We are a young company that sells rides on the Moon to university and industrial payload teams. Before a flight is booked, those teams need a working rover on their own test floor, to fit their instrument and drive it. We therefore need a small four-wheeled lunar rover prototype, built like the flight unit. Operators steer it by camera and drive it either way round.

It will meet vacuum, clinging dust, deep cold in shade and a sun never more than 15° above the horizon. Its 4 W computer and 3 W image processor must shed their heat without air. It rides to the surface under a lander, and after release must make itself ready without help. The same sequence must work in Earth gravity.

This is a premium product: reliability and early delivery come before price. We have a prototype shop with machining, sheet metal, printing, composites, sewing and electronics benches, and suppliers for castings, mouldings, forgings and coatings.

| Target or limit | Value |
|---|---|
| Volume | 4 a year |
| Payload | 2 kg, 200 × 100 × 100 mm |
| Payload face | eight M3, 60 and 172 mm apart lengthways, 36 mm across; 9-way micro-D, 111 mm behind the middle; 28 V, 10 W, RS-422 |
| Lander face | four 1/4-28 UNF release bolts on 305 × 104 mm |
| Mass without payload | 5.2 kg at most |
| Stowed length × width | 580 × 360 mm at most |
| Top speed | 10 cm/s |
| Slope, loaded, on Earth | 30° |
| Ground clearance | 65 mm at least |
| Level driving on stored energy, payload idle, heaters off | 4 h at least |
| Recharge in low sun, parked, heaters off | 10 h at most |
| Launch load | 12 g, any direction |

---

## What the slope and the launch ask

Loaded, the rover is budgeted at 4.6 + 2 = 6.6 kg. On a 30° slope on Earth it must push 6.6 × 9.81 × sin 30° = 32 N. At the 109.5 mm grouser radius that is 3.5 N m, or 0.9 N m a wheel if all four share it. Weight shifts back on a climb. If the rear pair did everything, each wheel would need 1.8 N m.

At 12 g the lander must hold 6.6 × 12 × 9.81 = 777 N. Pulled sideways, with the mass about 75 mm below the seats, one post sees about 777 × 75 / 104 / 2 = 280 N. The side force itself, 194 N a post at a seat 18.5 mm above the deck, can pry on the 13 mm foot and add 194 × 18.5 / 6.5 = 552 N. Its single M2.5 screw then carries up to 830 N, or 245 MPa on 3.4 mm².

## Payload below, electronics above

A shallow tray is the backbone. Cells and boards lie in it, and the payload hangs beneath in a soft insulated bay. Four legs carry the wheels. The motors reach inward to 15 mm from the middle plane, so the axles must stand beyond the ends of the payload. A 306 mm wheelbase leaves about 260 mm between the end braces; the bay is 113 mm deep.

| Choice | Taken | Alternative | Why it loses |
|---|---|---|---|
| Steering | skid | four steered wheels | four more gearmotors at 117 g add 0.47 kg, leaving 0.13 kg for pivots and seals |
| Ground contact | rigid legs | rocking axle | more pivots to seal against dust |
| Solar cells | upright when open | level on the deck | 14 W × sin 15° = 3.6 W, so about 35 h to recharge |
| Array when stowed | two wings folded under a middle leaf | one flat panel | 405 mm long, it would cover the lander posts |
| Release | one pin | a puller for each panel | more heaters, leads and chances to stick |

## Keeping wheel loads out of the gearbox

Each 5 W motor drives a 439:1 planetary gearbox. At 10 cm/s, taken at the 100 mm tread radius, the wheel turns at 9.5 rpm and the motor at about 4,200 rpm. Torque is 7.5 mN m × 439 × 0.6 = 2 N m at peak; the driver holds lasting torque to 1.6 N m.

A 30 N side force at the ground tilts the wheel with 30 × 109.5 = 3,300 N mm. Hung on the gearbox shaft, the wheel would put all of that into the gearbox. Instead a 12 mm titanium spindle runs in two 6801 bearings, 15 mm apart, which take 3,300 / 15 = 220 N each from it, besides the wheel's share of the weight. The gearbox shaft only turns the spindle, through two flats with 0.1 mm of float a side. A grooved gap, a felt ring and a lip seal face the dust.

The rim has a 1.2 mm tread and twelve grousers. Three hollow polymer spokes, 13 mm outside and 8 mm inside, carry it and pass little heat. If one spoke took the whole side force, its root would see 30 × 82 / 185 = 13 MPa.

## One pin for everything that opens

The array hinges on the far deck edge. A steel post under its free edge drops through the deck onto a 2.5 mm release pin. While shut, the array's keeper arm holds the side radiator down, and a cam on the deck keeps the wings folded until the array is nearly upright.

The array weighs about 0.4 kg with its centre about 80 mm from the hinge, so on Earth it needs about 0.3 N m. Two torsion springs, wound 150°, give 0.365 N m stowed and about 0.13 N m after 95.5°. A 0.2 N m s/rad damper then limits the stop speed to 0.13 / 0.2 = 0.7 rad/s.

The pin carries an estimated 53 N. Drawing it should take 19 N, or 40 N with a worn eye; the paraffin puller gives 110 N and has two heater circuits.

## Heat without air

The open array uncovers the lid, which must radiate the computer's heat, led there by an aluminium block. The model leaves it bare: at 40 °C and an emissivity of 0.1 it sheds 0.0515 × 54 = 2.8 W, short of 4 W. It must be painted like the processor's plate. The image processor has its own box with a painted plate of 0.0084 m². At 40 °C and an emissivity of 0.9 it sheds 0.0084 × 490 = 4.1 W, against 3 W made inside; low sun on the paint uses up part of that margin, so this is to be tested. Fixed at its stowed 45°, 15% of its view would be ground; it therefore swings level. Fixed level, it would reach 199 mm from the middle instead of 165 mm and hang as a cantilever through launch.

Laminate bushes and washers separate the legs from the tray. Foil heaters warm motors, cells and processor.

## Four a year: cut, not moulded

No mould or die pays back at this volume.

| Pieces | Material | Process and what it asks |
|---|---|---|
| Tray, lid, legs, yokes, radiator box | aluminium 6061-T6 | milled; rounded pocket corners |
| Rims | aluminium 7075-T6 | turned, bays milled, inside thinned last |
| Drive housings, motor covers, cross bars | aluminium 6061-T6 | turned |
| Spindles | titanium grade 2 | turned, broached, journals ground |
| Spokes, hubs, array blocks | PPSU | turned or milled; generous sections |
| Braces | aluminium 6061-T4 tube | ends flattened, drilled |
| Camera brackets, radiator plate | aluminium 5052-H32 | laser cut; brackets folded |
| Hinge pins; latch post | stainless 420; 303 | turned; hinge pins hardened and ground |
| Deck springs | stainless spring steel 301 | coiled |
| Cell clips, plug parks | PA12 | printed |
| Main board, array leaves | FR4 | etched, routed |
| Body blankets; tapes | fabric; PET | cut flat, shaped as fitted |

Gearmotors, bearings, seals, cells, cameras, computing modules, puller and dampers are bought.

## Power and moving leads

Eight 18650 cells in series hold 28.8 V × 3.5 Ah = 101 Wh. Twelve solar cells give 15.5 W facing the sun. Each drive lead passes its finished plug through a 21 × 9 mm floor slot, which a slit foam seal closes, then is tied to leg and cross bar. Leads to array and radiator cross their hinges in slack loops. A bench charging lead is taped round the rover, its plugs parked on the array; a diode keeps their pins dead.

## Building it and getting back in

Bearing units go together first, then drives on legs, legs on tray, and braces. Clips, puller, board and cells follow from above, and cameras at the ends; then side blankets, lid, end blankets and belly. Wheels slide on from outside. Radiator and array follow, one hinge block at a time, each winding its spring; the array's damper and the outriggers come last. For service, the belly sheet peels off to reach the payload, once the bench lead is untaped from it. The cells sit below the lid, so reaching them means opening the array, untaping the bench lead and the lid, and taking off outriggers, lander posts and lid.

## Check against the brief

| Target | Verdict |
|---|---|
| 4 a year | met: no mould or die needed |
| Payload and its face | met: bay about 260 × 130 × 113 mm, 15 W converter |
| Lander face | bolt pattern met; the lander needs an opening above the deck, as plugs and lead loops rise about 65 mm above its seats |
| 5.2 kg | met at the 4.6 kg budget; to be weighed |
| 580 × 360 mm | met: 525 × 323 mm |
| 10 cm/s | met by calculation: 4,200 rpm at 7.5 mN m is 3.3 W of the motor's 5 W |
| 30° slope | to be tested: about 1.5 N m expected at each rear wheel, 1.6 N m lasting; beyond that the gear ratio must rise |
| 65 mm clearance | belly met at 72 to 75 mm, as the grousers turn. In a loose loop the bench lead would hang to about 50 mm, so five tapes hold the 3 mm lead flat all the way across. That meets the limit by calculation, with 72 − 3 = 69 mm; cloth and lead together may sag by 4 mm at most, which is to be measured |
| 4 h driving | met by calculation: 101 / 20 = 5 h |
| 10 h recharge | met by calculation, with the array turned to the sun: 101 / (14 × cos 15° − 0.7) = 7.9 h |
| 12 g | to be tested on a shaker |
| Vacuum, dust, deep cold | not shown: heaters can draw 15 W, which empties full cells in under 7 h; the heat balance in shade must be worked out, and the seals tested in dust |
| Opening unaided, on Earth | to be tested: the springs give 0.365 N m, the array needs about 0.3 N m |

These weak spots stay open:

- Turning the loaded rover on Earth while only two wheels carry it may take more than the drives' 2 N m each; on the Moon it takes about a sixth. The torque must be worked out from the floor's grip, and stronger drives fitted if it passes 2 N m.
- There is no brake. Shorted windings and gear friction must hold the rover on a slope, and friction alone once its stop cuts the drivers' supply; if they let it creep or roll, it can hit someone below. The operating manual must therefore demand, for any slope on Earth, a taut line from above to eye bolts in the two uphill lander posts; it pulls with 32 N, against the 194 N that each post faces at launch. The two eye bolts, 1/4-28 UNF with at most 10 mm of thread, must come in the rover's box, but aren't in the model yet. Either the motors get power-off brakes, or the buyer must agree to the line; that answer isn't in yet.
- One stuck pin keeps everything shut. A second, independent release must be drawn, or the buyer asked to take the risk.
- The lander seats do not stop the rover being fitted end for end. Both cones must move to one end, and the lander's seats with them.
- The rear loop of the bench lead must stay short, or it catches the opening wing, yet must still let the array stand upright; its length is to be settled in the opening test.

The model doesn't have that length yet: it shows the rear loop with an untested one.

design.py (build123d, millimetres) builds the pieces and their assembly, and ends with product, the parts list, where each made piece names the folder of its shop programs. Its other words: bodies: what moves as one, the first standing still; joins: how the copies of a body hold; joints: a tree, each at 0 in the pose drawn; after: joints that move first; holds_by: the pair that keeps a setting, or hand, or load; stops: copies that meet at the end of a range; couples: gears, screws, belts and cables; rolls: how it runs on the floor; springs: their two ends; order: each copy with the way it comes from, and how far; show: about six seconds of the product at work; along: threaded on before the wire is fixed; bends: pressed aside as the other moves; carries: the load of its use; yearly: how many are made in a year; spec: the ratings, loads, sizes and flows of such a product; drives: what moves each axis; tools: tool points with their payload; unit: two parts of one bought reducer or screw; harnesses: wires and cables with their ends, holds and runs, cut to length. Part 1 of 4:

FILE: design.py
"""Four-wheeled lunar payload rover, two-unit size, with its array and side radiator stowed."""
from math import atan2, copysign, cos, degrees, dist, hypot, pi, radians, sin, sqrt, tan

from build123d import *


# ---- Stance. In a wheel drive, a station is a distance from the rover's middle plane.
WHEELBASE, TRACK, AXLE_Z = 306, 228, 109
AXLE_X = WHEELBASE / 2
CORNERS = {"front left": (1, 1), "front right": (1, -1), "rear right": (-1, -1), "rear left": (-1, 1)}
SPOKE_ANGLES = (0, 60, 21, 30)

# ---- Rim
RIM_R, RIM_IN_R, RIM_W, TREAD_W, RIM_T = 100, 93.8, 24, 15, 1.2
FLANGE_R, FLANGE_W, EDGE_BREAK = 94.8, 23, 0.2
GROUSERS, GROUSER_T, GROUSER_R, TOOTH_GAP, TOOTH_R, NOTCH_R = 12, 1.6, 109.5, 13, 1.5, 102.5
TREAD_HOLE, TREAD_ROW, TREAD_ANGLES = 4.5, 4, (3.2, 6.8, 10.4)
FOOT_SCREW_ANGLE = 4.5

# ---- Spokes and hub
SPOKES, SPOKE_D, SPOKE_BORE = 3, 13, 8
FOOT_L, FOOT_W, FOOT_R = 22, 13.4, 93.5
ROOT_R0, ROOT_R1, ROOT_L, ROOT_W = 19, 27.6, 20, 14
HUB_D, HUB_CORE_D, LUG_R, LUG_W, HUB_SCREW = 45, 41, 28.2, 22, (23.6, 6.8)
HUB_BACK, LUG_T, CAP_T, CAP_D, CAP_FACE, CAP_HOLE = 87, 6, 8, 40, 143.5, 12.5
HUB_SPLIT = TRACK / 2 + ROOT_W / 2
HUB_ROOM_D, HUB_ROOM_END, HUB_PILOT_D, HUB_NOSE = 28, 118, 24, 131
HUB_RECESS_D, HUB_RECESS, CAP_ROOM_END = 39, 10, 134

# ---- Wheel drive
GEAR_RATIO, GEAR_D, GEAR_L, GEAR_FACE, GEAR_BOSS, GEAR_PCD, MOTOR_L = 439, 22, 36, 69, 10, 17, 14
SHAFT_D, SHAFT_FLATS, SHAFT_L, SHAFT_FLOAT = 6, 4.5, 16, 0.1  # two flats drive the spindle; the float takes up 0.06 of offset and the run-out
SPINDLE_D, SPINDLE_START, COLLAR_D, SOCKET_DEPTH = 12, 77, 14.5, 9
FLATS, FLATS_START, HUB_NIP = 8, 122, 0.1  # two flats drive the hub; the washer nips it, then seats on the spindle
SPINDLE_END = HUB_NOSE - HUB_NIP
BEARING_D, BEARING_W, BEARINGS = 21, 5, (89, 104)  # 6801
WAVE_H, CIRCLIP_T, CIRCLIP_GROOVE = 0.7, 1, 22  # DIN 472 groove; the spring is flat before hub or gearbox shaft meets anything
SEAL_D, LIP_W, FELT_W, FELT_BORE, RETAINER_T = 18, 3.5, 2, 11, 1  # the spindle squeezes the felt by 14%
BARREL_D, BARREL_END, DRIVE_FLANGE_D, DRIVE_FLANGE_T, DRIVE_PCD, SPIGOT_D, SPIGOT_L = 27, 117, 40, 2.5, 33, 24, 2
DUST_GROOVES, DUST_GROOVE_W = (100, 105, 110), 2
COVER_D, COVER_BORE, COVER_L, COVER_HOLE, GASKET_T = 24.6, 22.4, 51, 15, 3.5  # the cover squeezes the gasket by 29%

# ---- Legs and braces
LEG_IN, LEG_T, LEG_X0, LEG_X1, LEG_SCREWS_X = 66, 8, 134, 162, (140, 156)
LEG_OUT, LEG_Y = LEG_IN + LEG_T, LEG_IN + LEG_T / 2
LEG_WINDOW, CROSS_BAR, CROSS_BAR_D = (145, 157, 149, 172), (155, 139), 8
SIDE_BRACE_AT, END_BRACE_Z = (139, 141), 159
BRACE_D, BRACE_WALL, BRACE_FLAT, BRACE_END = 6, 1, 14, 5
BRACE_LUG, LUG_SCREW, LUG_EYE, LUG_EYE_DROP = (40, 8, 13), 8.5, 15, 7.5
WASHER_D, WASHER_T = 7, 1
LEG_BUSH_D, LEG_BUSH_BORE, LEG_BUSH_SINK = 5, 3.2, 1.5
LEG_BOND, BOND_THREAD = (148, 181), 6.5  # a wire bonds each insulated leg to the tray; the faces under its rings are masked from the anodising

# ---- Tray and deck
DECK_L, DECK_W, DECK_Z, DECK_CORNER, LID_T, TRAY_H, FLOOR_T = 326, 158, 217, 2, 2, 26, 2
TRAY_Z, SIDE_Y, END_X = DECK_Z - LID_T - TRAY_H, DECK_W / 2, DECK_L / 2
FLOOR_Z, POCKET_R = TRAY_Z + FLOOR_T, 4.5
TRAY_POCKET = [(23, 77), (26.2, 73.8), (33.8, 73.8), (37, 77), (78, 77), (81.2, 73.8), (98.8, 73.8), (102, 77), (126, 77), (129.2, 73.8),
               (161, 73.8), (161, 59), (146.5, 59), (146.5, 45), (157.5, 45)]  # one quarter
LID_SCREWS = [(30, 76.1), (90, 76.1), (136, 76.1), (160.1, 30)]
POST_AT, POST_D, POST_H, POST_TAB, POST_SEAT = (152.5, 52), 13, 18.5, (9.5, 8, 7), 0.8
HOLD_DOWN_D, HOLD_DOWN_PITCH, HOLD_DOWN_CORE, HOLD_DOWN_DEPTH = 6.35, 25.4 / 28, 5.6, 10  # 1/4-28 UNF for the lander's release bolts
POST_SCREW = 2.5  # its head passes the core of that thread
OUTRIGGER_AT, OUTRIGGER_L, OUTRIGGER_W, OUTRIGGER_T, OUTRIGGER_RISE = (150.5, 211), 79, 18, 2.6, (3.2, 6.4)
OUTRIGGER_WEB = 3
ANTENNA_AT, CONTACT_AT, CONTACT_D, SEPARATION_AT, ARMING_AT = (-151, -11), (-116, 0), 18, (-117, 19), (-117, -33)

# ---- Inside the tray
BOARD_L, BOARD_W, BOARD_T, BOARD_BOSS_H, BOARD_NOTCH = 272, 84, 1.6, 4, (30, 12)
BOARD_SCREWS = [(26, 36), (74, 36), (131, 36)]
CELL_PLUG, SOCKETS = (52, 33), {"array": (7, 34), "bench": (16.6, 34), "processor": (8, -22), "release": (-1.5, -22), "stow": (-10, -22), "antenna": (14, 8), "box heater": (19, -22)}
BOARD_Z = FLOOR_Z + BOARD_BOSS_H
BOARD_TOP = BOARD_Z + BOARD_T
COMPUTER_AT, COMPUTER, RADIO_AT, CONVERTER_AT, PACKAGE = (-56, 0), (60, 52, 8), (36, 0), (72, 0), (32, 32, 6)
CHIP_X, CHIP, GAP_PAD_T, GAP_PAD_SQUEEZE = 6, 20, 2, 0.5
CHIP_AT, CHIP_TOP = (COMPUTER_AT[0] + CHIP_X, COMPUTER_AT[1]), BOARD_TOP + COMPUTER[2]
HEAT_BLOCK_Z, HEAT_SCREWS = CHIP_TOP + GAP_PAD_T - GAP_PAD_SQUEEZE, [(-6, 0), (6, 0)]
LOW_BOSS_D, LOW_BOSS_H, PAYLOAD_SCREWS, PAYLOAD_SOCKET_AT = 8, 2.5, [(30, 18), (86, 18)], (-111, 0)
MICRO_D_FLANGE, MICRO_D_SHELL, MICRO_D_CORNER, JACKPOST_SPAN = (7.8, 19.9, 2.4), (6.4, 10.2, 5), 2, 14.35  # MIL-DTL-83513, size 9
JACKPOST_D, JACKPOST_PITCH, JACKPOST_HEAD, JACKPOST_L = 2.18, 25.4 / 56, (3.2, 2.8), 4.4  # 2-56 UNC
CELL_D, CELL_L, CELL_Y, CELL_Z, CELL_START, TAB_T, TAB_L = 18.4, 65, 62, 203.8, 13, 0.3, 15  # 18650
CELL_XS = [CELL_START + TAB_T + CELL_L / 2 + k * (CELL_L + 2 * TAB_T) for k in range(2)]
TAB_XS = [x + s * (CELL_L + TAB_T) / 2 for x in CELL_XS for s in (-1, 1)]
CLIP_BORE = 18.8  # the largest 18650, and a bond line
CLIP_WALL, CLIP_W, CLIP_SPAN, CLIP_FOOT, CLIP_FOOT_T, CLIP_LIP = 1.2, 10, 36, 14.5, 2.5, 3.2
GROMMET_HOLE, FLOOR_GROMMET_X, MOTOR_LEAD_Y, WALL_GROMMET = 7, 151.5, 22, (7, 207)
LEAD_SLOT, LEAD_SEAL, LEAD_HOLE, LEAD_SLIT = (21, 9), (15, 27, 2), 4, 0.4  # the slot passes a drive's plug
DECK_GASKET, DECK_GASKET_AT, GASKET_GRIP, ARMING_D, PLUNGER_D = (26, 70, 1), (-116, -8), 0.3, 9, 4
CAMERA_TILT, CAMERA_DROP, CAMERA_BOARD, CAMERA_HOLES, CAMERA_STAND, LENS_D = 25, 21, 32, 26, 4, 14
BRACKET_T, BRACKET_W, BRACKET_FLANGE, BRACKET_LEG, BRACKET_R, BRACKET_SCREW = 1.5, 34, 14, 38, 1.5, (10, 9)
BRACKET_Z = TRAY_Z - 2

# ---- Deck hinges
HINGE_OUT, KNUCKLE_R, KNUCKLE_X, BLOCK_X, BLOCK_W, BLOCK_FOOT, BLOCK_SCREW = 8, 4, (48, 61), 90.5, 16, (5.5, 17), (4, 13.4)
HINGE_Y, JOURNAL_D, JOURNAL_L, ARBOR_D, PIN_SEAT_D, BUSH_D = SIDE_Y + HINGE_OUT, 3, 8, 5.2, 4.5, 4.5
BLOCK_R = KNUCKLE_R + 0.5
SPRING = dict(wire=1.2, r=3.5, pitch=1.6, turns=12.375, leg=9.5)
SPRING_WIND, SPRING_OPEN, SPRING_POST = 150, 45, (7.5, 5.1)  # a pair gives 365 N mm stowed, and 2.4 less for each degree; on Earth the array needs 300
# At 200 N mm s/rad the array takes 1.5 s to rise, and meets its stop at 0.7 rad/s with 0.8 mJ, which strains the cells by under 0.04%
DAMPER_X, DAMPER_D, DAMPER_L, DAMPER_FOOT_T, DAMPER_SHAFT, DAMPER_SQUARE, DAMPER_REACH = -26, 12, 20, 3, 4.2, 3, 3.5

# ---- Side radiator, in its own frame: the hinge is the X axis, -Y runs outward, Z is the way it faces
RADIATOR_DROP, BOX, BOX_CHAMFER, BOX_START, BOX_TOP, BOX_H, BOX_FLOOR = 45, 98, 10, 13, -3.5, 17.5, 1.5
BOX_Y = -(BOX_START + BOX / 2)
BOX_POCKET = [(4, 39.5), (11, 46.5), (26.5, 46.5), (46.5, 26.5), (46.5, 11), (39.5, 4)]  # one quarter
BOX_FLANGE_T, BOX_FLANGE_H, GUSSET_T, GUSSET_L, FLANGE_SCREWS, FLANGE_SCREW_Z = 2.5, 23.5, 2, 14, (-30, 0, 30), 15.5
PLATE, PLATE_T, PLATE_CHAMFER, PLATE_SCREW_MID, PLATE_SCREW_CORNER = 92, 1, 7.4, 42.6, 39
PROCESSOR, PROCESSOR_Y, PROCESSOR_HOLES, PROCESSOR_BOSS, BOX_LEAD = (56, 46, 8), -7, (24, 19), 3.5, (21, -8.5)
PROCESSOR_HEATER, BOX_BOND = (34, 34, 0.3), (-14, 27)  # 1.3 of its 3 W hold the parked box at -30 C without sun
YOKE_W, YOKE_T, YOKE_RAMP = 73, 5, 2  # the keeper's heel runs down the ramp as the array shuts
STOP_X, STOP_W, BUFFER_H, BUFFER_T, BUFFER_SINK = -15, 16, 8, 5, 4  # the buffer gives 3.3 mm under the opening blow, at 150 N

# ---- Solar array, in its own frame: the hinge is the X axis, -Y runs to the free edge, Z is up through its back
ARRAY_DROP, LEAF_L, LEAF_W, LEAF_T, LEAF_TOP, LEAF_START, LEAF_GAP = 5.5, 194, 150, 1.6, 29.5, 10, 4.2
LEAF_Y, LEAF_UNDER = -(LEAF_START + LEAF_W / 2), LEAF_TOP - LEAF_T
WING_L, WING_W, WING_AXIS_X, WING_PIN_D, PIN_BORE = 93.5, 139, 103, 2.5, 2.6  # the folded wings
WING_Y, WING_AXIS_Z = LEAF_Y - (LEAF_W - WING_W) / 2, LEAF_UNDER - LEAF_GAP / 2
WING_EDGE, WING_BACK = WING_AXIS_X - LEAF_L / 2, LEAF_GAP / 2 + LEAF_T
EDGE_W, EDGE_PLAY, EDGE_PITCH, EDGE_SCREWS, PAD_T = 8, 0.3, 121, (-15.4, -9.6), 4
EDGE_BLOCKS_Y = [s * EDGE_PITCH / 2 + (EDGE_W + EDGE_PLAY) / 2 for s in (-1, 1)]
KNUCKLES_Y = [y - EDGE_W - EDGE_PLAY for y in EDGE_BLOCKS_Y]
WING_SPRING, WING_SPRING_WIND = dict(wire=0.6, r=1.8, pitch=0.85, turns=50.5, leg=8.5), 640  # 24 N mm folded, 17 open
SNUBBER, SNUBBER_AT = (14, 3, 5), (19, -158.3)  # 30 Shore A, squeezed by 16%, it clamps a wing on the latch seat with 7 N, which holds to 22 g
# At 8 N mm s/rad a wing takes 1.2 s to open, and meets its stop at 2.2 rad/s with 0.5 mJ, which strains the cells by 0.02%
WING_DAMPER_D, WING_DAMPER_L, WING_DAMPER_ARM, WING_DAMPER_FORK = 8, 10, (12.5, 5, 2), (10.6, 3, 2.1)
WING_DAMPER_Y, WING_DAMPER_SCREW = EDGE_BLOCKS_Y[0] + EDGE_W / 2 + 2 * EDGE_PLAY, (EDGE_SCREWS[1], WING_DAMPER_L + EDGE_PLAY + WING_DAMPER_ARM[1] / 2)
# Stowed, two spars press the rests at the stack's corners onto pads with 5 to 7 N each: its first mode is at 103 Hz, and 14 g bends it by 0.5 mm
SPAR, ROOT_SPAR_Y = (168, 7, 2.5), -14
REST_W, REST_CORNER, REST_PAD_T, REST_CUSHION_T, REST_PRELOAD = 10, 2.5, 3, 3.2, 0.7  # the pads give 0.15 of the preload, spars and leaves the remainder
REST_X, CUSHION_X, NEAR_REST_Y, FAR_REST_Y = 78, 24, -153, -26.5
CAM_R, CAM_PLAY, CAM_W, CAM_WEB, CAM_LIP, CAM_FOOT, CAM_SCREWS = 15.3, 0.2, 14, 4, 11, (29, 5), [(-3.5, -20), (3.5, -25)]
FOLLOWER_D, FOLLOWER_NOSE, FOLLOWER_COLLAR, FOLLOWER_ANGLE = 2, 6, (3.2, 0.8), 35
SHOE_X, SHOE_W, SHOE_T, SHOE_SCREW = 12.5, 7, 4.5, 4.5
E_CLIP, FOLLOWER_CLIP, CLIP_PLAY = (1.9, 4.5, 0.5), (1.5, 4, 0.4), 0.25  # DIN 6799: groove, outside, thickness
SOLAR_CELL, SOLAR_CROP, SOLAR_PITCH, SOLAR_X, WING_LEAD = (80, 40, 0.3), 8, 41, 43, (-10, 28, -46)
SOLAR_TAB, SOLAR_TAB_Y, WING_CELL_X, ARRAY_LEAD = (3, 4, 0.1), 4, -58, (44, -21)
ROOT_BLOCK, ROOT_T, ROOT_SCREWS, ROOT_YOKE_SCREW, ARRAY_YOKE_Y = (18, 28), 5.5, [(5, ROOT_SPAR_Y), (5, -20)], (4.5, -1.5), (-7, 4)
KEEPER_X, KEEPER_W, KEEPER_PAD, KEEPER_SCREW_X, ROLLER_D, ROLLER_W, ROLLER_REACH = -5.5, 8, (21, 24), 7.3, 7, 5, 14
HEEL_R, HEEL_Z = 4, 15  # the heel bears on the back of the radiator's yoke, so far above the hinge
FOIL_AT, FOIL = (84, -86), (17, 24)
LEAF_BOSS, LEAF_BOSS_AT, LEAF_TAPE, LEAF_TAPE_X = (18, 12, 3), (0, -68), (20, 12), 73.5
CLEAR_TAPE, CLEAR_TAPES = (36, 22), [(13, -38, 0), (32, -116, 90)]
LATCH_Y, LATCH_D, LATCH_HEAD, LATCH_FLATS, LATCH_FORK, LATCH_L, LATCH_EYE, EYE_D = -153, 5, (11, 5), 5.2, 2, 34.3, 30.9, 3.2
SEAT_Y, SEAT_D, SEAT_H, SEAT_SPIGOT, SEAT_BORE = -66.9, 12, 6.9, 10.5, 7.5
WELL, WELL_Y, WELL_EAR, WELL_MOUTH, WELL_MOUTH_Y = (10.8, 11.8, 22.6), -66.6, (23, 7, 4), (8.5, 12), -66.2
GUIDE_D, GUIDE_Y, WELL_FLOOR, WELL_GASKET_T, STOW_SWITCH = 6, -65, 1, 2, (6, 4.5, 2.8)
# Springs, snubbers and rests load the pin with 53 N. To draw it takes 19 N, or 40 N with the eye worn dry, of the puller's 110
PULLER_Y, PULLER_Z, PULLER, PULLER_HOLES, PULLER_STROKE, PULLER_FORCE, RELEASE_PIN_D = -60.5, 199, (16, 27, 13), (5.5, 9.5), 7, 110, 2.5
PULLER_AT, PULLER_THREAD, SHIM_T = (0, PULLER_Y + PULLER[1] / 2), 6, 0.5
PULLER_BASE = FLOOR_Z + LOW_BOSS_H + SHIM_T

# ---- Plugs of the bench lead: 4 mm banana plugs, each parked by its stacking socket on a peg on the array's back
BANANA_D, BANANA_L, PLUG_L, PLUG_SOCKET, PIN_SHANK, SLEEVE_D, SLEEVE_AT, SLEEVE_L = 4, 18, 25, 12, 5, 6.4, 17, 15
PARK_D, PARK_H, PARK_NECK, PARK_SHOULDER, PEG_D, PEG_L = 12, 6, 6, 3, BANANA_D + 0.1, 10
RED_PARK = dict(at=(-10, -108), height=10, rise=10, heading=-75, roll=0)
BLACK_PARK = dict(at=(14, -116), height=6.5, rise=45, heading=-98, roll=15)

FILM_T, TAPE_T, CLOTH_T, FOAM_T = 0.5, 0.1, 0.5, 1.5
BLANKET_TOP, CHIN, BELLY_X, BELLY_Z, BELLY_R, BELLY_H = 200, (194, 108), 156, 75.5, 6, 12
RAMP, RAMP_L = degrees(atan2(CHIN[1] - BELLY_Z, CHIN[0] - BELLY_X)), dist((BELLY_X, BELLY_Z), CHIN)
FLOOR_FILM, HEM_BAND, DART, AXLE_DART = (308, 144), (300, 4), 1, 20
# The panels are cut slack, so that their layers stay apart. A hang lists a sheet's folds: the place, the radius, and the twist of the flat that follows
SLACK, TUCK_H, VENT_W, VENT_Z, SIDE_REACH, END_REACH = 5, 27, 3, 119, 200, 97
TUCK = [(0, 0), (14, 0, 3), (21, SLACK, 14), (TUCK_H + 1, SLACK)]
SIDE_HANG = [(123, SLACK, 5), (131, 12.5, 9), (142, 10.5, 3), (146.5, 15, 6), (160, 13.5, 12), (173, 0, 4)]
FRONT_TWISTS, REAR_TWISTS = (4.5, -1.5, 5.5, -1, -5, 0), (4.5, -1, 4, -0.5, -4.5, 0)
END_HANG = [(END_X, 208), (END_X, 203, 1), (168, 200, 5), (171, 176, 25, 1), (178, 158, 25, 2), (190, 142, 25, 1), (197, 120, 12), (193.5, 108)]
END_EDGE = [(78, 209), (81, 200), (83, 195), (94, 183), (95, 168), (94, 160), (96, 148), (88, 137), (85, 126), (81, 121), (79, 107)]
LENS_OPENING = [(-24, 179), (-14, 175), (-7, 179), (-3, 174), (11, 176), (10, 167), (16, 160), (12, 155), (13, 145), (3, 141), (-8, 146), (-19, 143), (-23, 148), (-33, 147),
                (-30, 154), (-38, 159), (-30, 167), (-32, 173)]
TAPE_PATCH, PATCHES_X, PATCH_Z, HUB_TAPE_R, LID_TAPES = (35, 20), (-92, -4, 80), 111, 28, [(-122, -67), (-33, -61)]
TAPE_TOP = [(SIDE_REACH, 199), (139, 199), (139, 215), (100, 215), (100, 199.5), (50, 199.5), (50, 153), (62, 157), (62, 184)]
TAPE_FOOT = [(0, 91), (145, 91), (AXLE_X, AXLE_Z), (166, 101), (SIDE_REACH, 130)]
FRONT_TAPE = [(118, 192), (131, 185), (128, 176), (131, 168), (148, 169), (150, 159), (137, 153), (144, 134), (170, 104), (178, 108), (182, 128), (SIDE_REACH, 131)]
REAR_TAPE = [(100, 190), (103, 182), (142, 186), (146, 169), (165, 170), (168, 166), (151, 156), (158, 134), (170, 104), (188, 118), (190, 128), (SIDE_REACH, 128)]
# Loose sheets: the plane of the hang, the hang, and the outline. A flap of tape sticks to the flat under the end blanket's shoulder
HOOD_FLAP = (Plane.XZ.offset(-14), [(171, 218, 0, 2), (167, 208, 8), (170, 184, 14, -2), (179, 170, 10, 1), (186, 152)],
             [(-25, 207), (-6, 206), (4, 213), (36, 210), (46, 216), (53, 204), (47, 186), (42, 172), (36, 156), (16, 158), (11, 173), (-4, 182), (-15, 180), (-13, 194)])
TALL_FLAP = (Plane.XZ.offset(-68), [(177, 226, 0, 10), (177, 212, 8, 4), (169, 192, 4), (170, 184)], [(57, 185), (78, 185), (78, 211), (72, 223), (68, 222), (60, 212)])
EAR_FLAP = (Plane.XZ.offset(64), [(171, 223, 0, -8), (166, 214, 4, 3), (168.5, 206, 4), (168, 200, 4), (170, 184)],
            [(-78, 186), (-50, 186), (-49, 212), (-57, 208), (-60, 220), (-75, 217)])
ANTENNA_D, ANTENNA_H, WRAP_W = 8, 16, 9
WRAP_HANG = [(-7.5, 0, 0, 10), (-5.6, 4.5, 0.5, -8), (-7.2, 10, 0.5, 6), (-5.4, ANTENNA_H, 0.5),
             (5.5, ANTENNA_H, 0.5, -7), (5.4, 11.5, 0.5, 4), (7.5, 7, 0.5, -10), (5.6, 3.5, 0.5, 6), (6.5, 0)]
# Pads of antistatic foam sheet
FOOT_Y = -SIDE_Y - BLOCK_FOOT[0]
FRONT_PAD = (Plane.XY.offset(209), [(100, FOOT_Y), (80, FOOT_Y, 4, -6), (73, -104, 8, 8), (63, -112, 7, 14), (53, -103)],
             [(98, 200.5), (98, 211), (78, 211, 6), (72, 217, 6), (67, 220, 4), (55, 220, 2), (55, 207, 6), (60, 198, 3), (73, 203, 6), (82, 200.5)])
REAR_PAD = (Plane.YZ.offset(-77), [(FOOT_Y, 198), (FOOT_Y, 207, 3, 1), (-93, 210, 3, -2), (-92, 217)],
            [(-101, 216), (-100, 200.5), (-76, 200.5), (-74, 199), (-53, 199), (-53, 205), (-63, 206), (-68, 213), (-84, 213.5)])
DECK_PAD = (Plane.YZ.offset(125), [(-80, 0), (-70, 0, 6, 4), (-52, 9, 18, -4), (12, 2, 80, -2), (41, 3, 10, -4), (53, 12, 8, -3), (66, 0, 5), (76, 0)],
            [(108, -78, 2), (134, -78, 3), (143, -30), (140, 74, 3), (109, 74, 3)])
DECK_PAD_TAPE = [(113, -77), (133, -77), (136, -58), (113, -56)]
PAD_TAPE_X, PAD_TAPE_W, PAD_TAPE_ZS = 93, 20, (188, 191, 200, 204)

# ---- Standard threads: pitch, clearance hole; heads: diameter, height, key
PITCH = {2: 0.4, 2.5: 0.45, 3: 0.5, 4: 0.7}
CLEAR = {2: 2.4, 2.5: 2.9, 3: 3.4, 4: 4.5}
HEADS = {"ISO4762": {2: (3.8, 2, 1.5), 2.5: (4.5, 2.5, 2), 3: (5.5, 3, 2.5), 4: (7, 4, 3)},
         "ISO7380": {2.5: (4.7, 1.4, 1.5), 3: (5.7, 1.65, 2)},
         "ISO7045": {2: (4, 1.6, 1.3)},
         "ISO10642": {2: (4.48, 1.24, 1.3), 2.5: (5.6, 1.55, 1.5), 3: (6.72, 1.86, 2)}}

UP, DOWN, LEAD_IN = (0, 0, 1), (0, 0, -1), 0.4
ON_BASE = (Align.CENTER, Align.CENTER, Align.MIN)


# ---- Features that many pieces share
def outline(points, plane=Plane.XY, r=0):
    """A polygon on a plane. r rounds every corner; a third number rounds that corner."""
    with BuildSketch(plane) as sketch:
        Polygon(*[p[:2] for p in points], align=None)
        if r:
            fillet(sketch.vertices(), r)
        for x, y, radius in (p for p in points if len(p) == 3):
            fillet(sketch.vertices().sort_by_distance((x, y, 0))[0], radius)
    return sketch.sketch


def quartered(points):
    """Each point and its three mirror images."""
    return [(sx * x, sy * y) for x, y in points for sx, sy in CORNERS.values()]


def whole(quarter):
    """A closed outline from its first quarter, given clockwise."""
    half = quarter + [(x, -y) for x, y in reversed(quarter)]
    return half + [(-x, -y) for x, y in half]


def both_ways(half):
    """A closed outline from its half at positive x."""
    return half + [(-x, *rest) for x, *rest in reversed(half)]


def octagon(size, corner):
    return whole([(size / 2 - corner, size / 2), (size / 2, size / 2 - corner)])


def circled(pcd, start, count=3):
    return [(pcd / 2 * cos(radians(start + 360 * k / count)), pcd / 2 * sin(radians(start + 360 * k / count))) for k in range(count)]


def strip(path, t, r=0):
    """The section of a folded sheet: t to the left of the path, with inside radius r at each fold."""
    ways = [(Vector(*b) - Vector(*a)).normalized() for a, b in zip(path, path[1:])]
    near, far = [], []
    for p, a, b in zip(path, [ways[0], *ways], [*ways, ways[-1]]):
        q = Vector(*p) + Vector(-(a + b).Y, (a + b).X) * (t / (1 + a.dot(b)))
        turn = a.cross(b).Z if r else 0
        near.append((*p, r + t * (turn > 0)) if abs(turn) > 1e-6 else p)
        far.append((q.X, q.Y, r + t * (turn < 0)) if abs(turn) > 1e-6 else (q.X, q.Y))
    return near + far[::-1]


def turned(outside, inside=None):
    """Revolves a profile of (radius, z) about Z; both lists run from the same end."""
    inside = inside or [(0, outside[0][1]), (0, outside[-1][1])]
    revolve(outline(outside + inside[::-1], Plane.XZ), Axis.Z)


def rod(d, z0, z1, at=((0, 0),), mode=Mode.ADD):
    with Locations(*[(x, y, z0) for x, y in at]):
        Cylinder(d / 2, z1 - z0, align=ON_BASE, mode=mode)


def block(length, width, z0, z1, at=((0, 0),), mode=Mode.ADD):
    with Locations(*[(x, y, z0) for x, y in at]):
        Box(length, width, z1 - z0, align=ON_BASE, mode=mode)


def drilled(mouths, along, d, depth):
    with Locations(*[Plane(m, z_dir=along).location for m in mouths]):
        Cylinder(d / 2, depth, align=ON_BASE, mode=Mode.SUBTRACT)


def tapped(mouths, along, d, depth):
    """Blind threads; the core hole goes three pitches further."""
    drilled(mouths, along, d, depth)
    drilled(mouths, along, d - PITCH[d], depth + 3 * PITCH[d])


def countersunk(mouths, along, d, depth):
    head = HEADS["ISO10642"][d][0]
    drilled(mouths, along, CLEAR[d], depth)
    with Locations(*[Plane(m, z_dir=along).location for m in mouths]):
        Cone(head / 2, d / 2, (head - d) / 2, align=ON_BASE, mode=Mode.SUBTRACT)


def led_in(mouths, along, d):
    with Locations(*[Plane(m, z_dir=along).location for m in mouths]):
        Cone(d / 2 + LEAD_IN, d / 2 - LEAD_IN, 2 * LEAD_IN, align=ON_BASE, mode=Mode.SUBTRACT)


def level(points, z):
    return [(x, y, z) for x, y in points]


def ring(outer, inner, height):
    with BuildPart() as piece:
        rod(outer, 0, height)
        rod(inner, 0, height, mode=Mode.SUBTRACT)
    return piece.part


# ---- Wheel
RIM_INSIDE = [(RIM_IN_R, FLANGE_W / 2 - 0.7), (RIM_R - RIM_T, TREAD_W / 2 - 0.6)]
RIM_LIP = [(RIM_IN_R + EDGE_BREAK, FLANGE_W / 2), (RIM_IN_R, FLANGE_W / 2 - EDGE_BREAK)]
RIM_OUTSIDE = [(RIM_R, TREAD_W / 2), (FLANGE_R, FLANGE_W / 2), *RIM_LIP]
GROUSER_OUTSIDE = [(NOTCH_R, 1.6, TOOTH_R), (GROUSER_R, TOOTH_GAP / 2 - 1.2, TOOTH_R), (GROUSER_R, TOOTH_GAP / 2 + 1.4, TOOTH_R),
                   (RIM_R + 1, RIM_W / 2, 8), (RIM_IN_R + EDGE_BREAK, RIM_W / 2), *RIM_LIP]


def rim_section(outside):
    half = outside + RIM_INSIDE
    return outline(half + [(r, -z, *rest) for r, z, *rest in reversed(half)], Plane.XZ)


def on_tread(angle, z):
    return Rot(0, 0, angle) * Pos(RIM_R, 0, z) * Rot(0, 90, 0)


FOOT_SCREWS = [on_tread(360 / SPOKES * k + a, z) for k in range(SPOKES) for a, z in quartered([(FOOT_SCREW_ANGLE, TREAD_ROW)])]


def make_rim():
    inner, middle, outer = TREAD_ANGLES
    at_spoke = quartered([(outer, TREAD_ROW)])
    open_bay = at_spoke + quartered([(inner, TREAD_ROW)]) + [(middle, 0), (-middle, 0)]
    holes = [on_tread(360 / GROUSERS * k + a, z) for k in range(GROUSERS) for a, z in (open_bay if k % (GROUSERS // SPOKES) else at_spoke)]
    with BuildPart() as grousers:
        revolve(rim_section(GROUSER_OUTSIDE), Axis.Z)
        with PolarLocations(RIM_R, GROUSERS, start_angle=180 / GROUSERS):
            blades = Box(2 * RIM_W, GROUSER_T, 2 * RIM_W, mode=Mode.PRIVATE)
    with BuildPart() as rim:
        revolve(rim_section(RIM_OUTSIDE), Axis.Z)
        add([grousers.part & blade for blade in blades.solids()])
        with Locations(*holes):
            Cylinder(TREAD_HOLE / 2, 4 * RIM_T, mode=Mode.SUBTRACT)
        with Locations(*FOOT_SCREWS):
            Cylinder(CLEAR[2] / 2, 4 * RIM_T, mode=Mode.SUBTRACT)
    return rim.part


def make_spoke():
    """Along X from the wheel's axis: a root block, a hollow shank and a foot that lies in the rim."""
    with BuildPart() as spoke:
        Cylinder(RIM_R - RIM_T, FOOT_W)
        block(20, FOOT_L, -FOOT_W, FOOT_W, [(FOOT_R + 10, 0)], Mode.INTERSECT)
        block(ROOT_R1 - ROOT_R0, ROOT_L, -ROOT_W / 2, ROOT_W / 2, [((ROOT_R0 + ROOT_R1) / 2, 0)])
        with BuildSketch(Plane.YZ.offset(ROOT_R1)):
            Circle(SPOKE_D / 2)
        extrude(amount=FOOT_R - ROOT_R1)
        drilled([(ROOT_R0, 0, 0)], (1, 0, 0), SPOKE_BORE, RIM_R)
        rod(2.7, -ROOT_W, ROOT_W, HUB_SCREWS[:2], Mode.SUBTRACT)
        with Locations(*FOOT_SCREWS[:4]):
            Cylinder(1, 14, mode=Mode.SUBTRACT)
    return spoke.part


HUB_SCREWS = [tuple(Vector(HUB_SCREW[0], s * HUB_SCREW[1]).rotate(Axis.Z, 360 / SPOKES * k))[:2] for k in range(SPOKES) for s in (-1, 1)]


def lug_plate(z):
    """The hub's disc with a lug over each spoke root."""
    with BuildSketch(Plane.XY.offset(z)) as sketch:
        with PolarLocations(LUG_R, SPOKES):
            Rectangle(LUG_R, LUG_W)
        Circle(LUG_R, mode=Mode.INTERSECT)
        with Locations(Rot(0, 0, 60)):
            Circle(HUB_D / 2)
        sides = [v for v in sketch.vertices() if any(abs(abs(Vector(v).rotate(Axis.Z, -120 * k).Y) - LUG_W / 2) < 0.01 for k in range(SPOKES))]
        fillet(sides, 2.2)
    return sketch.sketch


# The hub's origin lies in the wheel's middle plane; profiles run from its inner end outward
HUB_Z0, HUB_LUG_Z, HUB_Z1 = HUB_BACK - TRACK / 2, -ROOT_W / 2 - LUG_T, HUB_NOSE - TRACK / 2
HUB_SKIRT = [(HUB_D / 2 - 1, HUB_Z0), (HUB_D / 2, HUB_Z0 + 1), (HUB_D / 2, HUB_LUG_Z)]
HUB_FRONT = [(HUB_CORE_D / 2, -ROOT_W / 2), (HUB_CORE_D / 2, ROOT_W / 2 - 0.2), (HUB_PILOT_D / 2 - 0.03, ROOT_W / 2 - 0.2),
             (HUB_PILOT_D / 2 - 0.03, HUB_Z1 - 0.6), (HUB_PILOT_D / 2 - 0.63, HUB_Z1)]
HUB_INSIDE = [(HUB_RECESS_D / 2, HUB_Z0), (HUB_RECESS_D / 2, HUB_Z0 + HUB_RECESS), (HUB_ROOM_D / 2 + 0.6, HUB_Z0 + HUB_RECESS),
              (HUB_ROOM_D / 2, HUB_Z0 + HUB_RECESS + 0.6), (HUB_ROOM_D / 2, HUB_ROOM_END - TRACK / 2),
              (SPINDLE_D / 2 + 0.4, HUB_ROOM_END - TRACK / 2), (SPINDLE_D / 2, HUB_ROOM_END - TRACK / 2 + 0.4),
              (SPINDLE_D / 2, FLATS_START - TRACK / 2), (FLATS / 2, FLATS_START - TRACK / 2), (FLATS / 2, HUB_Z1)]


def make_hub_body():
    with BuildPart() as hub:
        turned([*HUB_SKIRT, (HUB_CORE_D / 2, HUB_LUG_Z), *HUB_FRONT])
        extrude(lug_plate(HUB_LUG_Z), LUG_T)
        with Locations((0, 0, -ROOT_W / 2)), PolarLocations(ROOT_R0 + 5, SPOKES):
            Box(10, ROOT_L, ROOT_W, align=ON_BASE, mode=Mode.SUBTRACT)
        revolve(outline([*HUB_INSIDE, (0, HUB_Z1), (0, HUB_Z0)], Plane.XZ), Axis.Z, mode=Mode.SUBTRACT)
        rod(2.5, HUB_LUG_Z - 3, 0, HUB_SCREWS, Mode.SUBTRACT)
        with BuildSketch(Plane.XY.offset(HUB_Z1)):
            Circle(SPINDLE_D / 2)
            Rectangle(SPINDLE_D + 2, FLATS, mode=Mode.INTERSECT)
        extrude(amount=FLATS_START - HUB_NOSE, mode=Mode.SUBTRACT)
    return hub.part


CAP_H = CAP_FACE - HUB_SPLIT
CAP_OUTSIDE = [(CAP_D / 2, CAP_T), (CAP_D / 2, CAP_H, 1.5), (CAP_HOLE / 2 + 0.8, CAP_H)]
CAP_INSIDE = [(HUB_PILOT_D / 2 + 0.5, 0), (HUB_PILOT_D / 2, 0.5), (HUB_PILOT_D / 2, CAP_ROOM_END - HUB_SPLIT),
              (CAP_HOLE / 2, CAP_ROOM_END - HUB_SPLIT), (CAP_HOLE / 2, CAP_H - 0.8)]
CAP_SCREW_SINK = 2.6


def make_hub_cap():
    with BuildPart() as cap:
        extrude(lug_plate(0), CAP_T)
        rod(CAP_D - 4, 0, CAP_T, mode=Mode.SUBTRACT)
        turned([(CAP_D / 2, 0), *CAP_OUTSIDE], CAP_INSIDE)
        rod(2.7, 0, CAP_T, HUB_SCREWS, Mode.SUBTRACT)
        rod(5.2, CAP_T - CAP_SCREW_SINK, CAP_T, HUB_SCREWS, Mode.SUBTRACT)
    return cap.part


# ---- Wheel drive
SPINDLE_L = SPINDLE_END - SPINDLE_START
COLLAR = (BEARINGS[0] + BEARING_W - SPINDLE_START, BEARINGS[1] - SPINDLE_START)
SEAT_R, TRACK_R = SPINDLE_D / 2 + 0.003, SPINDLE_D / 2 - 0.015  # bearing seats k5; seal track and hub pilot f7
SPINDLE_OUTSIDE = [(SEAT_R - 0.5, 0), (SEAT_R, 0.5), (SEAT_R, COLLAR[0]), (COLLAR_D / 2, COLLAR[0]), (COLLAR_D / 2, COLLAR[1]), (SEAT_R, COLLAR[1]),
                   (SEAT_R, COLLAR[1] + BEARING_W), (TRACK_R, COLLAR[1] + BEARING_W + 0.2), (TRACK_R, SPINDLE_L - 0.8), (TRACK_R - 0.3, SPINDLE_L)]


def flatted(d, across):
    with BuildSketch() as sketch:
        Circle(d / 2)
        Rectangle(across, 2 * d, mode=Mode.INTERSECT)
    return sketch.sketch


SOCKET_D, SOCKET_FLATS = SHAFT_D + 2 * SHAFT_FLOAT, SHAFT_FLATS + 2 * SHAFT_FLOAT


def make_spindle():
    with BuildPart() as spindle:
        turned(SPINDLE_OUTSIDE)
        extrude(flatted(SOCKET_D, SOCKET_FLATS), SOCKET_DEPTH, mode=Mode.SUBTRACT)
        rod(SOCKET_FLATS, 0, 2 * SOCKET_DEPTH, mode=Mode.SUBTRACT)
        tapped([(0, 0, SPINDLE_L)], DOWN, 4, 8)
        block(SPINDLE_D, 4, FLATS_START - SPINDLE_START, SPINDLE_L, [(0, s * (FLATS / 2 - 0.02 + 2)) for s in (-1, 1)], Mode.SUBTRACT)
    return spindle.part


BARREL_L, BEARING_STOP = BARREL_END - LEG_OUT, BEARINGS[1] + BEARING_W + RETAINER_T - LEG_OUT
CIRCLIP_AT = BEARINGS[0] - WAVE_H - CIRCLIP_T
HOUSING_OUTSIDE = [(SPIGOT_D / 2 - 0.42, 0.2 - SPIGOT_L), (SPIGOT_D / 2 - 0.02, 0.6 - SPIGOT_L), (SPIGOT_D / 2 - 0.02, 0), (DRIVE_FLANGE_D / 2, 0),
                   (DRIVE_FLANGE_D / 2, DRIVE_FLANGE_T), (BARREL_D / 2, DRIVE_FLANGE_T), (BARREL_D / 2, BARREL_L - 0.8), (BARREL_D / 2 - 0.8, BARREL_L)]
HOUSING_INSIDE = [(BEARING_D / 2 + 0.4, 0.2 - SPIGOT_L), (BEARING_D / 2, 0.6 - SPIGOT_L), (BEARING_D / 2, BEARING_STOP), (SEAL_D / 2, BEARING_STOP),
                  (SEAL_D / 2, BEARING_STOP + LIP_W + FELT_W), (6.5, BEARING_STOP + LIP_W + FELT_W), (6.5, BARREL_L)]


def make_drive_housing():
    with BuildPart() as housing:
        turned(HOUSING_OUTSIDE, HOUSING_INSIDE)
        rod(CIRCLIP_GROOVE, CIRCLIP_AT - LEG_OUT, CIRCLIP_AT - LEG_OUT + CIRCLIP_T + 0.1, mode=Mode.SUBTRACT)
        with BuildSketch(Plane.XZ):
            with Locations(*[(BARREL_D / 2, s - LEG_OUT) for s in DUST_GROOVES]):
                Rectangle(2, DUST_GROOVE_W)
        revolve(axis=Axis.Z, mode=Mode.SUBTRACT)
        rod(CLEAR[2.5], 0, DRIVE_FLANGE_T, circled(DRIVE_PCD, 90), Mode.SUBTRACT)
    return housing.part


RETAINER = (BEARING_D - 0.3, 16, RETAINER_T)


def make_seal_retainer():
    """It shuts the seals in, and keeps them off the bearing's inner ring."""
    return ring(*RETAINER)


COVER_OUTSIDE = [(DRIVE_FLANGE_D / 2, 0), (DRIVE_FLANGE_D / 2, DRIVE_FLANGE_T), (COVER_D / 2, DRIVE_FLANGE_T), (COVER_D / 2, COVER_L - 0.5), (COVER_D / 2 - 0.5, COVER_L)]
COVER_INSIDE = [(COVER_BORE / 2 + 0.5, 0), (COVER_BORE / 2, 0.5), (COVER_BORE / 2, COVER_L - 1.5), (COVER_HOLE / 2, COVER_L - 1.5), (COVER_HOLE / 2, COVER_L)]


def make_motor_cover():
    with BuildPart() as cover:
        turned(COVER_OUTSIDE, COVER_INSIDE)
        rod(CLEAR[2.5], 0, DRIVE_FLANGE_T, circled(DRIVE_PCD, 90), Mode.SUBTRACT)
    return cover.part


def make_cover_gasket():
    return ring(GEAR_D - 1, COVER_HOLE, GASKET_T)


def make_leg():
    """The origin is on the axle, in the leg's inner face; Y is up."""
    x0, x1, top, r = LEG_X0 - AXLE_X, LEG_X1 - AXLE_X, TRAY_Z - WASHER_T - AXLE_Z, DRIVE_FLANGE_D / 2 + 0.5
    w0, w1, z0, z1 = LEG_WINDOW
    bar = [(CROSS_BAR[0] - AXLE_X, CROSS_BAR[1] - AXLE_Z)]
    with BuildPart() as leg:
        with BuildSketch() as shape:
            Circle(r)
            Polygon((x0, 0), (x1, 0), (x1, top), (x0, top), align=None)
            fillet([v for v in shape.vertices() if 1 < v.Y < r], 8)
            with Locations(((w0 + w1) / 2 - AXLE_X, (z0 + z1) / 2 - AXLE_Z)):
                RectangleRounded(w1 - w0, z1 - z0, POCKET_R, mode=Mode.SUBTRACT)
        extrude(amount=LEG_T)
        rod(GEAR_D, 0, GEAR_FACE - LEG_IN, mode=Mode.SUBTRACT)  # 22 H7 for the gearbox
        rod(SPIGOT_D, LEG_T - SPIGOT_L, LEG_T, mode=Mode.SUBTRACT)
        mouths = [e for e in leg.edges().filter_by(GeomType.CIRCLE) if e.is_closed and min(e.arc_center.Z, LEG_T - e.arc_center.Z) < 0.01]
        chamfer(mouths, 0.4)
        rod(GEAR_BOSS + 0.5, 0, LEG_T, mode=Mode.SUBTRACT)
        countersunk(level(circled(GEAR_PCD, 90), LEG_T - SPIGOT_L), DOWN, 2, LEG_T)
        rod(2.5, 0, LEG_T, circled(DRIVE_PCD, 30, 6), Mode.SUBTRACT)
        rod(3, 0, LEG_T, [(SIDE_BRACE_AT[0] - AXLE_X, SIDE_BRACE_AT[1] - AXLE_Z)], Mode.SUBTRACT)
        rod(CLEAR[3], 0, LEG_T, bar, Mode.SUBTRACT)
        rod(2.5, 0, LEG_T, [(LEG_BOND[0] - AXLE_X, LEG_BOND[1] - AXLE_Z)], Mode.SUBTRACT)
        drilled([(x0, END_BRACE_Z - AXLE_Z, LEG_T / 2)], (1, 0, 0), 3, w0 - LEG_X0)
        seats = [(x - AXLE_X, top, LEG_T / 2) for x in LEG_SCREWS_X]
        tapped(seats, (0, -1, 0), 3, 9.5)
        drilled(seats, (0, -1, 0), LEG_BUSH_D, LEG_BUSH_SINK)
    return leg.part


def make_mirrored_leg():
    leg = make_leg()
    with BuildPart() as other:
        mirror(leg, Plane.YZ)
    return other.part


SIDE_BRACE_L = dist(SIDE_BRACE_AT, (LUG_EYE, TRAY_Z - LUG_EYE_DROP))
END_BRACE_L = dist((LEG_Y, END_BRACE_Z), (LUG_EYE, TRAY_Z - LUG_EYE_DROP))

def brace(span):
    """A tube along X with both ends pressed flat and a hole in each, span apart."""
    wide, flat = pi * (BRACE_D - BRACE_WALL) / 2 + BRACE_WALL, span / 2 + BRACE_END - BRACE_FLAT
    full, bore = flat - 1.2 * BRACE_D, BRACE_D - 2 * BRACE_WALL
    with BuildPart() as tube:
        with BuildSketch(Plane.YZ.offset(full)) as round_end:
            SlotOverall(BRACE_D + 0.02, BRACE_D)
        with BuildSketch(Plane.YZ.offset(flat)) as flat_end:
            SlotOverall(wide, 2 * BRACE_WALL)
        loft(ruled=True)
        extrude(round_end.sketch, -full)
        extrude(flat_end.sketch, BRACE_FLAT)
        with BuildSketch(Plane.YZ.offset(full)) as hollow:
            SlotOverall(bore + 0.02, bore)
        with BuildSketch(Plane.YZ.offset(flat)):
            SlotOverall(wide - 2 * BRACE_WALL, 0.05)
        loft(ruled=True, mode=Mode.SUBTRACT)
        extrude(hollow.sketch, -full, mode=Mode.SUBTRACT)
        rod(CLEAR[3], -BRACE_WALL, BRACE_WALL, [(span / 2, 0)], Mode.SUBTRACT)
        mirror(about=Plane.YZ)
    return tube.part


def make_side_brace():
    return brace(SIDE_BRACE_L)


def make_end_brace():
    return brace(END_BRACE_L)


def make_brace_lug():
    length, width, height = BRACE_LUG
    with BuildPart() as lug:
        extrude(outline(both_ways([(length / 2, 0), (length / 2, -height, 4)]), Plane.XZ), width / 2, both=True)
        rod(3, -height, 0, [(-LUG_SCREW, 0), (LUG_SCREW, 0)], Mode.SUBTRACT)
        drilled([(s * LUG_EYE, -width / 2, -LUG_EYE_DROP) for s in (-1, 1)], (0, 1, 0), 3, width)
    return lug.part


CROSS_BAR_OUTSIDE = [(CROSS_BAR_D / 2 - 0.3, -LEG_IN), (CROSS_BAR_D / 2, 0.3 - LEG_IN), (CROSS_BAR_D / 2, LEG_IN - 0.3), (CROSS_BAR_D / 2 - 0.3, LEG_IN)]
CROSS_BAR_THREAD = 9.5


def make_cross_bar():
    with BuildPart() as bar:
        turned(CROSS_BAR_OUTSIDE)
        tapped([(0, 0, LEG_IN)], DOWN, 3, CROSS_BAR_THREAD)
        tapped([(0, 0, -LEG_IN)], UP, 3, CROSS_BAR_THREAD)
    return bar.part


def make_thermal_washer():
    return ring(WASHER_D, CLEAR[3], WASHER_T)


PILOT_R, PILOT_TOP = LEG_BUSH_D / 2 - 0.02, WASHER_T + FLOOR_T - 0.2
LEG_BUSH = [(PILOT_R, 0.1 - LEG_BUSH_SINK), (PILOT_R, 0), (WASHER_D / 2, 0), (WASHER_D / 2, WASHER_T), (PILOT_R, WASHER_T), (PILOT_R, PILOT_TOP - 0.3), (PILOT_R - 0.3, PILOT_TOP)]


def make_leg_bush():
    """An insulator with a pilot in the leg and one in the tray's floor; a pair holds the toe within 0.3 degrees."""
    with BuildPart() as bush:
        turned(LEG_BUSH)
        rod(LEG_BUSH_BORE, -LEG_BUSH_SINK, PILOT_TOP, mode=Mode.SUBTRACT)
    return bush.part


# ---- Tray and deck
CLIP_SCREWS = quartered([(x, CELL_Y - CLIP_FOOT) for x in CELL_XS])
PULLER_SCREWS = [(x, PULLER_AT[1] + y) for x, y in quartered([PULLER_HOLES])]
LEG_SCREWS = quartered([(x, LEG_Y) for x in LEG_SCREWS_X])
END_LUG_X = LEG_X0 + BRACE_LUG[1] / 2
LUG_SCREWS = quartered([(LUG_SCREW, LEG_Y), (END_LUG_X, LUG_SCREW)])
FLOOR_GROMMETS, LEAD_SLOTS = both_ways([(FLOOR_GROMMET_X, 0)]), quartered([(FLOOR_GROMMET_X, MOTOR_LEAD_Y)])
JACKPOSTS = [(0, s * JACKPOST_SPAN / 2) for s in (-1, 1)]
BUFFER_NOTCH = [(STOP_X + x, *rest) for x, *rest in both_ways([(STOP_W / 2 + 2.5, -SIDE_Y - 1), (STOP_W / 2 + 2.5, BUFFER_SINK - SIDE_Y, 2.2)])]
BUFFER_BOSS = 22  # the nearest lid screws' bosses run on behind buffer and damper


def make_tray():
    with BuildPart() as tray:
        with BuildSketch():
            RectangleRounded(DECK_L, DECK_W, DECK_CORNER)
        extrude(amount=TRAY_H)
        pocket = [(x + BUFFER_BOSS * ((-x, abs(y)) in TRAY_POCKET[:2]), y) for x, y in whole(TRAY_POCKET)]
        extrude(outline(pocket, Plane.XY.offset(FLOOR_T), POCKET_R), TRAY_H, mode=Mode.SUBTRACT)
        extrude(outline(BUFFER_NOTCH, Plane.XY.offset(TRAY_H)), LID_T - BUFFER_H, mode=Mode.SUBTRACT)
        rod(7, FLOOR_T, FLOOR_T + BOARD_BOSS_H, quartered(BOARD_SCREWS))
        rod(LOW_BOSS_D, FLOOR_T, FLOOR_T + LOW_BOSS_H, CLIP_SCREWS + quartered(PAYLOAD_SCREWS))
        block(*PULLER[:2], FLOOR_T, FLOOR_T + LOW_BOSS_H, [PULLER_AT])
        countersunk(level(PULLER_SCREWS, 0), UP, 2.5, TRAY_H)
        rod(2.5, 0, TRAY_H, quartered(BOARD_SCREWS) + CLIP_SCREWS, Mode.SUBTRACT)
        rod(3, 0, TRAY_H, quartered(PAYLOAD_SCREWS), Mode.SUBTRACT)  # the payload face: eight M3
        rod(CLEAR[3], 0, FLOOR_T, LUG_SCREWS, Mode.SUBTRACT)
        rod(LEG_BUSH_D, 0, FLOOR_T, LEG_SCREWS, Mode.SUBTRACT)  # 5 H7
        rod(GROMMET_HOLE, 0, FLOOR_T, FLOOR_GROMMETS, Mode.SUBTRACT)
        with BuildSketch():
            with Locations(*LEAD_SLOTS):
                SlotOverall(*LEAD_SLOT, rotation=90)
            with Locations(PAYLOAD_SOCKET_AT):
                RectangleRounded(MICRO_D_SHELL[0] + 0.4, MICRO_D_SHELL[1] + 0.4, MICRO_D_CORNER + 0.2)
        extrude(amount=FLOOR_T, mode=Mode.SUBTRACT)
        with Locations(PAYLOAD_SOCKET_AT):
            rod(CLEAR[2], 0, FLOOR_T, JACKPOSTS, Mode.SUBTRACT)
        for s, middle in ((-1, STOP_X), (1, DAMPER_X)):
            blocks = [(x + k * BLOCK_SCREW[0], s * SIDE_Y, DECK_Z - BLOCK_SCREW[1] - TRAY_Z) for x in (-BLOCK_X, middle, BLOCK_X) for k in (-1, 1)]
            drilled(blocks, (0, -s, 0), 2.5, 6)
            drilled([(sx * OUTRIGGER_AT[0], s * SIDE_Y, OUTRIGGER_AT[1] - TRAY_Z) for sx in (-1, 1)], (0, -s, 0), 3, 6)
            drilled([(WALL_GROMMET[0], s * SIDE_Y, WALL_GROMMET[1] - TRAY_Z)], (0, -s, 0), GROMMET_HOLE, 6)
            drilled([(s * END_X, k * BRACKET_SCREW[0], BRACKET_Z + BRACKET_SCREW[1] - TRAY_Z) for k in (-1, 1)], (-s, 0, 0), 2.5, 6)
        tapped(level(quartered(LID_SCREWS), TRAY_H), DOWN, 2, 5)
        tapped(level(quartered([POST_AT]), TRAY_H), DOWN, POST_SCREW, 8)
        tapped(level(quartered([POST_AT]), 0), UP, 2.5, BOND_THREAD)  # for the legs' bonding wires
    return tray.part


def post_foot(play=0):
    with BuildSketch() as sketch:
        Circle(POST_D / 2 + play)
        with Locations((POST_TAB[0] / 2, 0)):
            RectangleRounded(POST_TAB[0] + 2 * play, POST_TAB[1] + 2 * play, 2 + play)
        fillet([v for v in sketch.vertices() if 1 < v.X < POST_D / 2], 2.2 - play)
    return sketch.sketch


SEPARATION_SWITCHES = [(SEPARATION_AT[0], s * SEPARATION_AT[1]) for s in (-1, 1)]


def make_puller_shim():
    """One of 0.2 to 0.8 is chosen at assembly, to set the release pin's height within 0.05."""
    with BuildPart() as shim:
        with BuildSketch():
            RectangleRounded(*PULLER[:2], 1)
        extrude(amount=SHIM_T)
        rod(CLEAR[2.5], 0, SHIM_T, quartered([PULLER_HOLES]), Mode.SUBTRACT)
    return shim.part


RADIATOR = Pos(0, -HINGE_Y, DECK_Z) * Rot(RADIATOR_DROP, 0, 0)
ARRAY = Pos(0, HINGE_Y, DECK_Z) * Rot(ARRAY_DROP, 0, 0)
REST_PAD_Z = DECK_Z - POST_SEAT
REST_FOOT_Z = REST_PAD_Z + REST_PAD_T - REST_PRELOAD
NEAR_REST_TOP, FAR_REST_TOP = [(ARRAY * Pos(0, y, WING_AXIS_Z - WING_BACK)).position for y in (NEAR_REST_Y, FAR_REST_Y)]
NEAR_RESTS, FAR_RESTS = both_ways([(REST_X, NEAR_REST_TOP.Y)]), both_ways([(REST_X, FAR_REST_TOP.Y)]) + both_ways([(CUSHION_X, FAR_REST_TOP.Y)])


def make_lid():
    foot = post_foot(0.1)
    with BuildPart() as lid:
        with BuildSketch():
            RectangleRounded(DECK_L, DECK_W, DECK_CORNER)
        extrude(amount=LID_T)
        with BuildSketch(Plane.XY.offset(LID_T)), Locations(*[Pos(x, y) * Rot(0, 0, 180 * (x < 0)) for x, y in quartered([POST_AT])]):
            add(foot)
        extrude(amount=-POST_SEAT, mode=Mode.SUBTRACT)
        with BuildSketch(Plane.XY.offset(LID_T)), Locations(*NEAR_RESTS, *FAR_RESTS):
            RectangleRounded(REST_W + 0.2, REST_W + 0.2, REST_CORNER + 0.1)
        extrude(amount=-POST_SEAT, mode=Mode.SUBTRACT)
        rod(CLEAR[POST_SCREW], 0, LID_T, quartered([POST_AT]), Mode.SUBTRACT)
        countersunk(level(quartered(LID_SCREWS), LID_T), DOWN, 2, LID_T)
        rod(SEAT_SPIGOT, 0, LID_T, [(0, SEAT_Y), ARMING_AT], Mode.SUBTRACT)
        rod(CONTACT_D + 1, 0, LID_T, [CONTACT_AT], Mode.SUBTRACT)
        rod(6.4, 0, LID_T, [ANTENNA_AT, *SEPARATION_SWITCHES], Mode.SUBTRACT)
        with Locations((0, HINGE_Y)):
            rod(2.2, 0, LID_T, CAM_SCREWS, Mode.SUBTRACT)
        with Locations(CHIP_AT):
            countersunk(level(HEAT_SCREWS, LID_T), DOWN, 2, LID_T)
        extrude(outline(BUFFER_NOTCH), LID_T, mode=Mode.SUBTRACT)
    return lid.part


def array_rest(top):
    """Its sloping top is bonded to a wing's back."""
    half, height = REST_W / 2, top.Z - REST_FOOT_Z
    rise = half * tan(radians(ARRAY_DROP))
    with BuildPart() as rest:
        with BuildSketch():
            RectangleRounded(REST_W, REST_W, REST_CORNER)
        extrude(amount=height + rise)
        split(bisect_by=Plane(Pos(0, 0, height) * Rot(ARRAY_DROP, 0, 0)), keep=Keep.BOTTOM)
    return rest.part


def make_near_rest():
    return array_rest(NEAR_REST_TOP)


def make_far_rest():
    return array_rest(FAR_REST_TOP)


def make_rest_pad():
    return patch(REST_W, REST_W, REST_PAD_T, REST_CORNER)  # 30 Shore A, 50 N/mm


def make_rest_cushion():
    """With 4 N it holds a wing's shoe against the middle leaf."""
    return patch(REST_W, REST_W, REST_CUSHION_T, REST_CORNER)


def make_deck_gasket():
    """Bonded under the lid, it closes round the contact block, the arming plug and both plungers."""
    length, width, t = DECK_GASKET
    with BuildPart() as gasket:
        with BuildSketch(), Locations(DECK_GASKET_AT):
            RectangleRounded(length, width, 4)
        extrude(amount=t)
        for d, at in ((CONTACT_D, [CONTACT_AT]), (ARMING_D, [ARMING_AT]), (PLUNGER_D, SEPARATION_SWITCHES)):
            rod(d - GASKET_GRIP, 0, t, at, Mode.SUBTRACT)
    return gasket.part


def make_lead_seal():
    """It opens at its slit to go round a drive's lead, and shuts the slot in the floor."""
    length, width, t = LEAD_SEAL
    with BuildPart() as seal:
        with BuildSketch():
            RectangleRounded(length, width, 3)
        extrude(amount=t)
        rod(LEAD_HOLE, 0, t, mode=Mode.SUBTRACT)
        block(length, LEAD_SLIT, 0, t, [(length / 2, 0)], Mode.SUBTRACT)
    return seal.part


def make_heat_block():
    """It leads the computer's heat into the lid, which is the main radiator."""
    height = DECK_Z - LID_T - HEAT_BLOCK_Z
    with BuildPart() as piece:
        with BuildSketch():
            RectangleRounded(CHIP, CHIP, 1)
        extrude(amount=height)
        rod(2, 0, height, HEAT_SCREWS, Mode.SUBTRACT)
    return piece.part


POST_TOP, POST_SCREW_Z, POST_CONE, CUP_R, CORE_R = POST_H + POST_SEAT, 4.8, 2.2, 5.2, HOLD_DOWN_CORE / 2


def lander_post(outside, inside):
    with BuildPart() as post:
        extrude(post_foot(), POST_SEAT + POST_TAB[2])
        turned([(POST_D / 2, 0), *outside])
        revolve(outline([(0, 0), (CLEAR[POST_SCREW] / 2, 0), (CLEAR[POST_SCREW] / 2, POST_SCREW_Z), (CORE_R, POST_SCREW_Z), *inside, (0, POST_TOP)], Plane.XZ), Axis.Z, mode=Mode.SUBTRACT)
        drilled([(0, 0, POST_TOP)], DOWN, HOLD_DOWN_D, HOLD_DOWN_DEPTH)
    return post.part


CONE_OUTSIDE = [(POST_D / 2, POST_TOP - POST_CONE), (POST_D / 2 - POST_CONE, POST_TOP)]
CUP_OUTSIDE = [(POST_D / 2, POST_TOP - 0.3), (POST_D / 2 - 0.3, POST_TOP)]


def make_lander_cone():
    return lander_post(CONE_OUTSIDE, [(CORE_R, POST_TOP)])


def make_lander_cup():
    return lander_post(CUP_OUTSIDE, [(CORE_R, POST_TOP + CORE_R - CUP_R), (CUP_R, POST_TOP)])
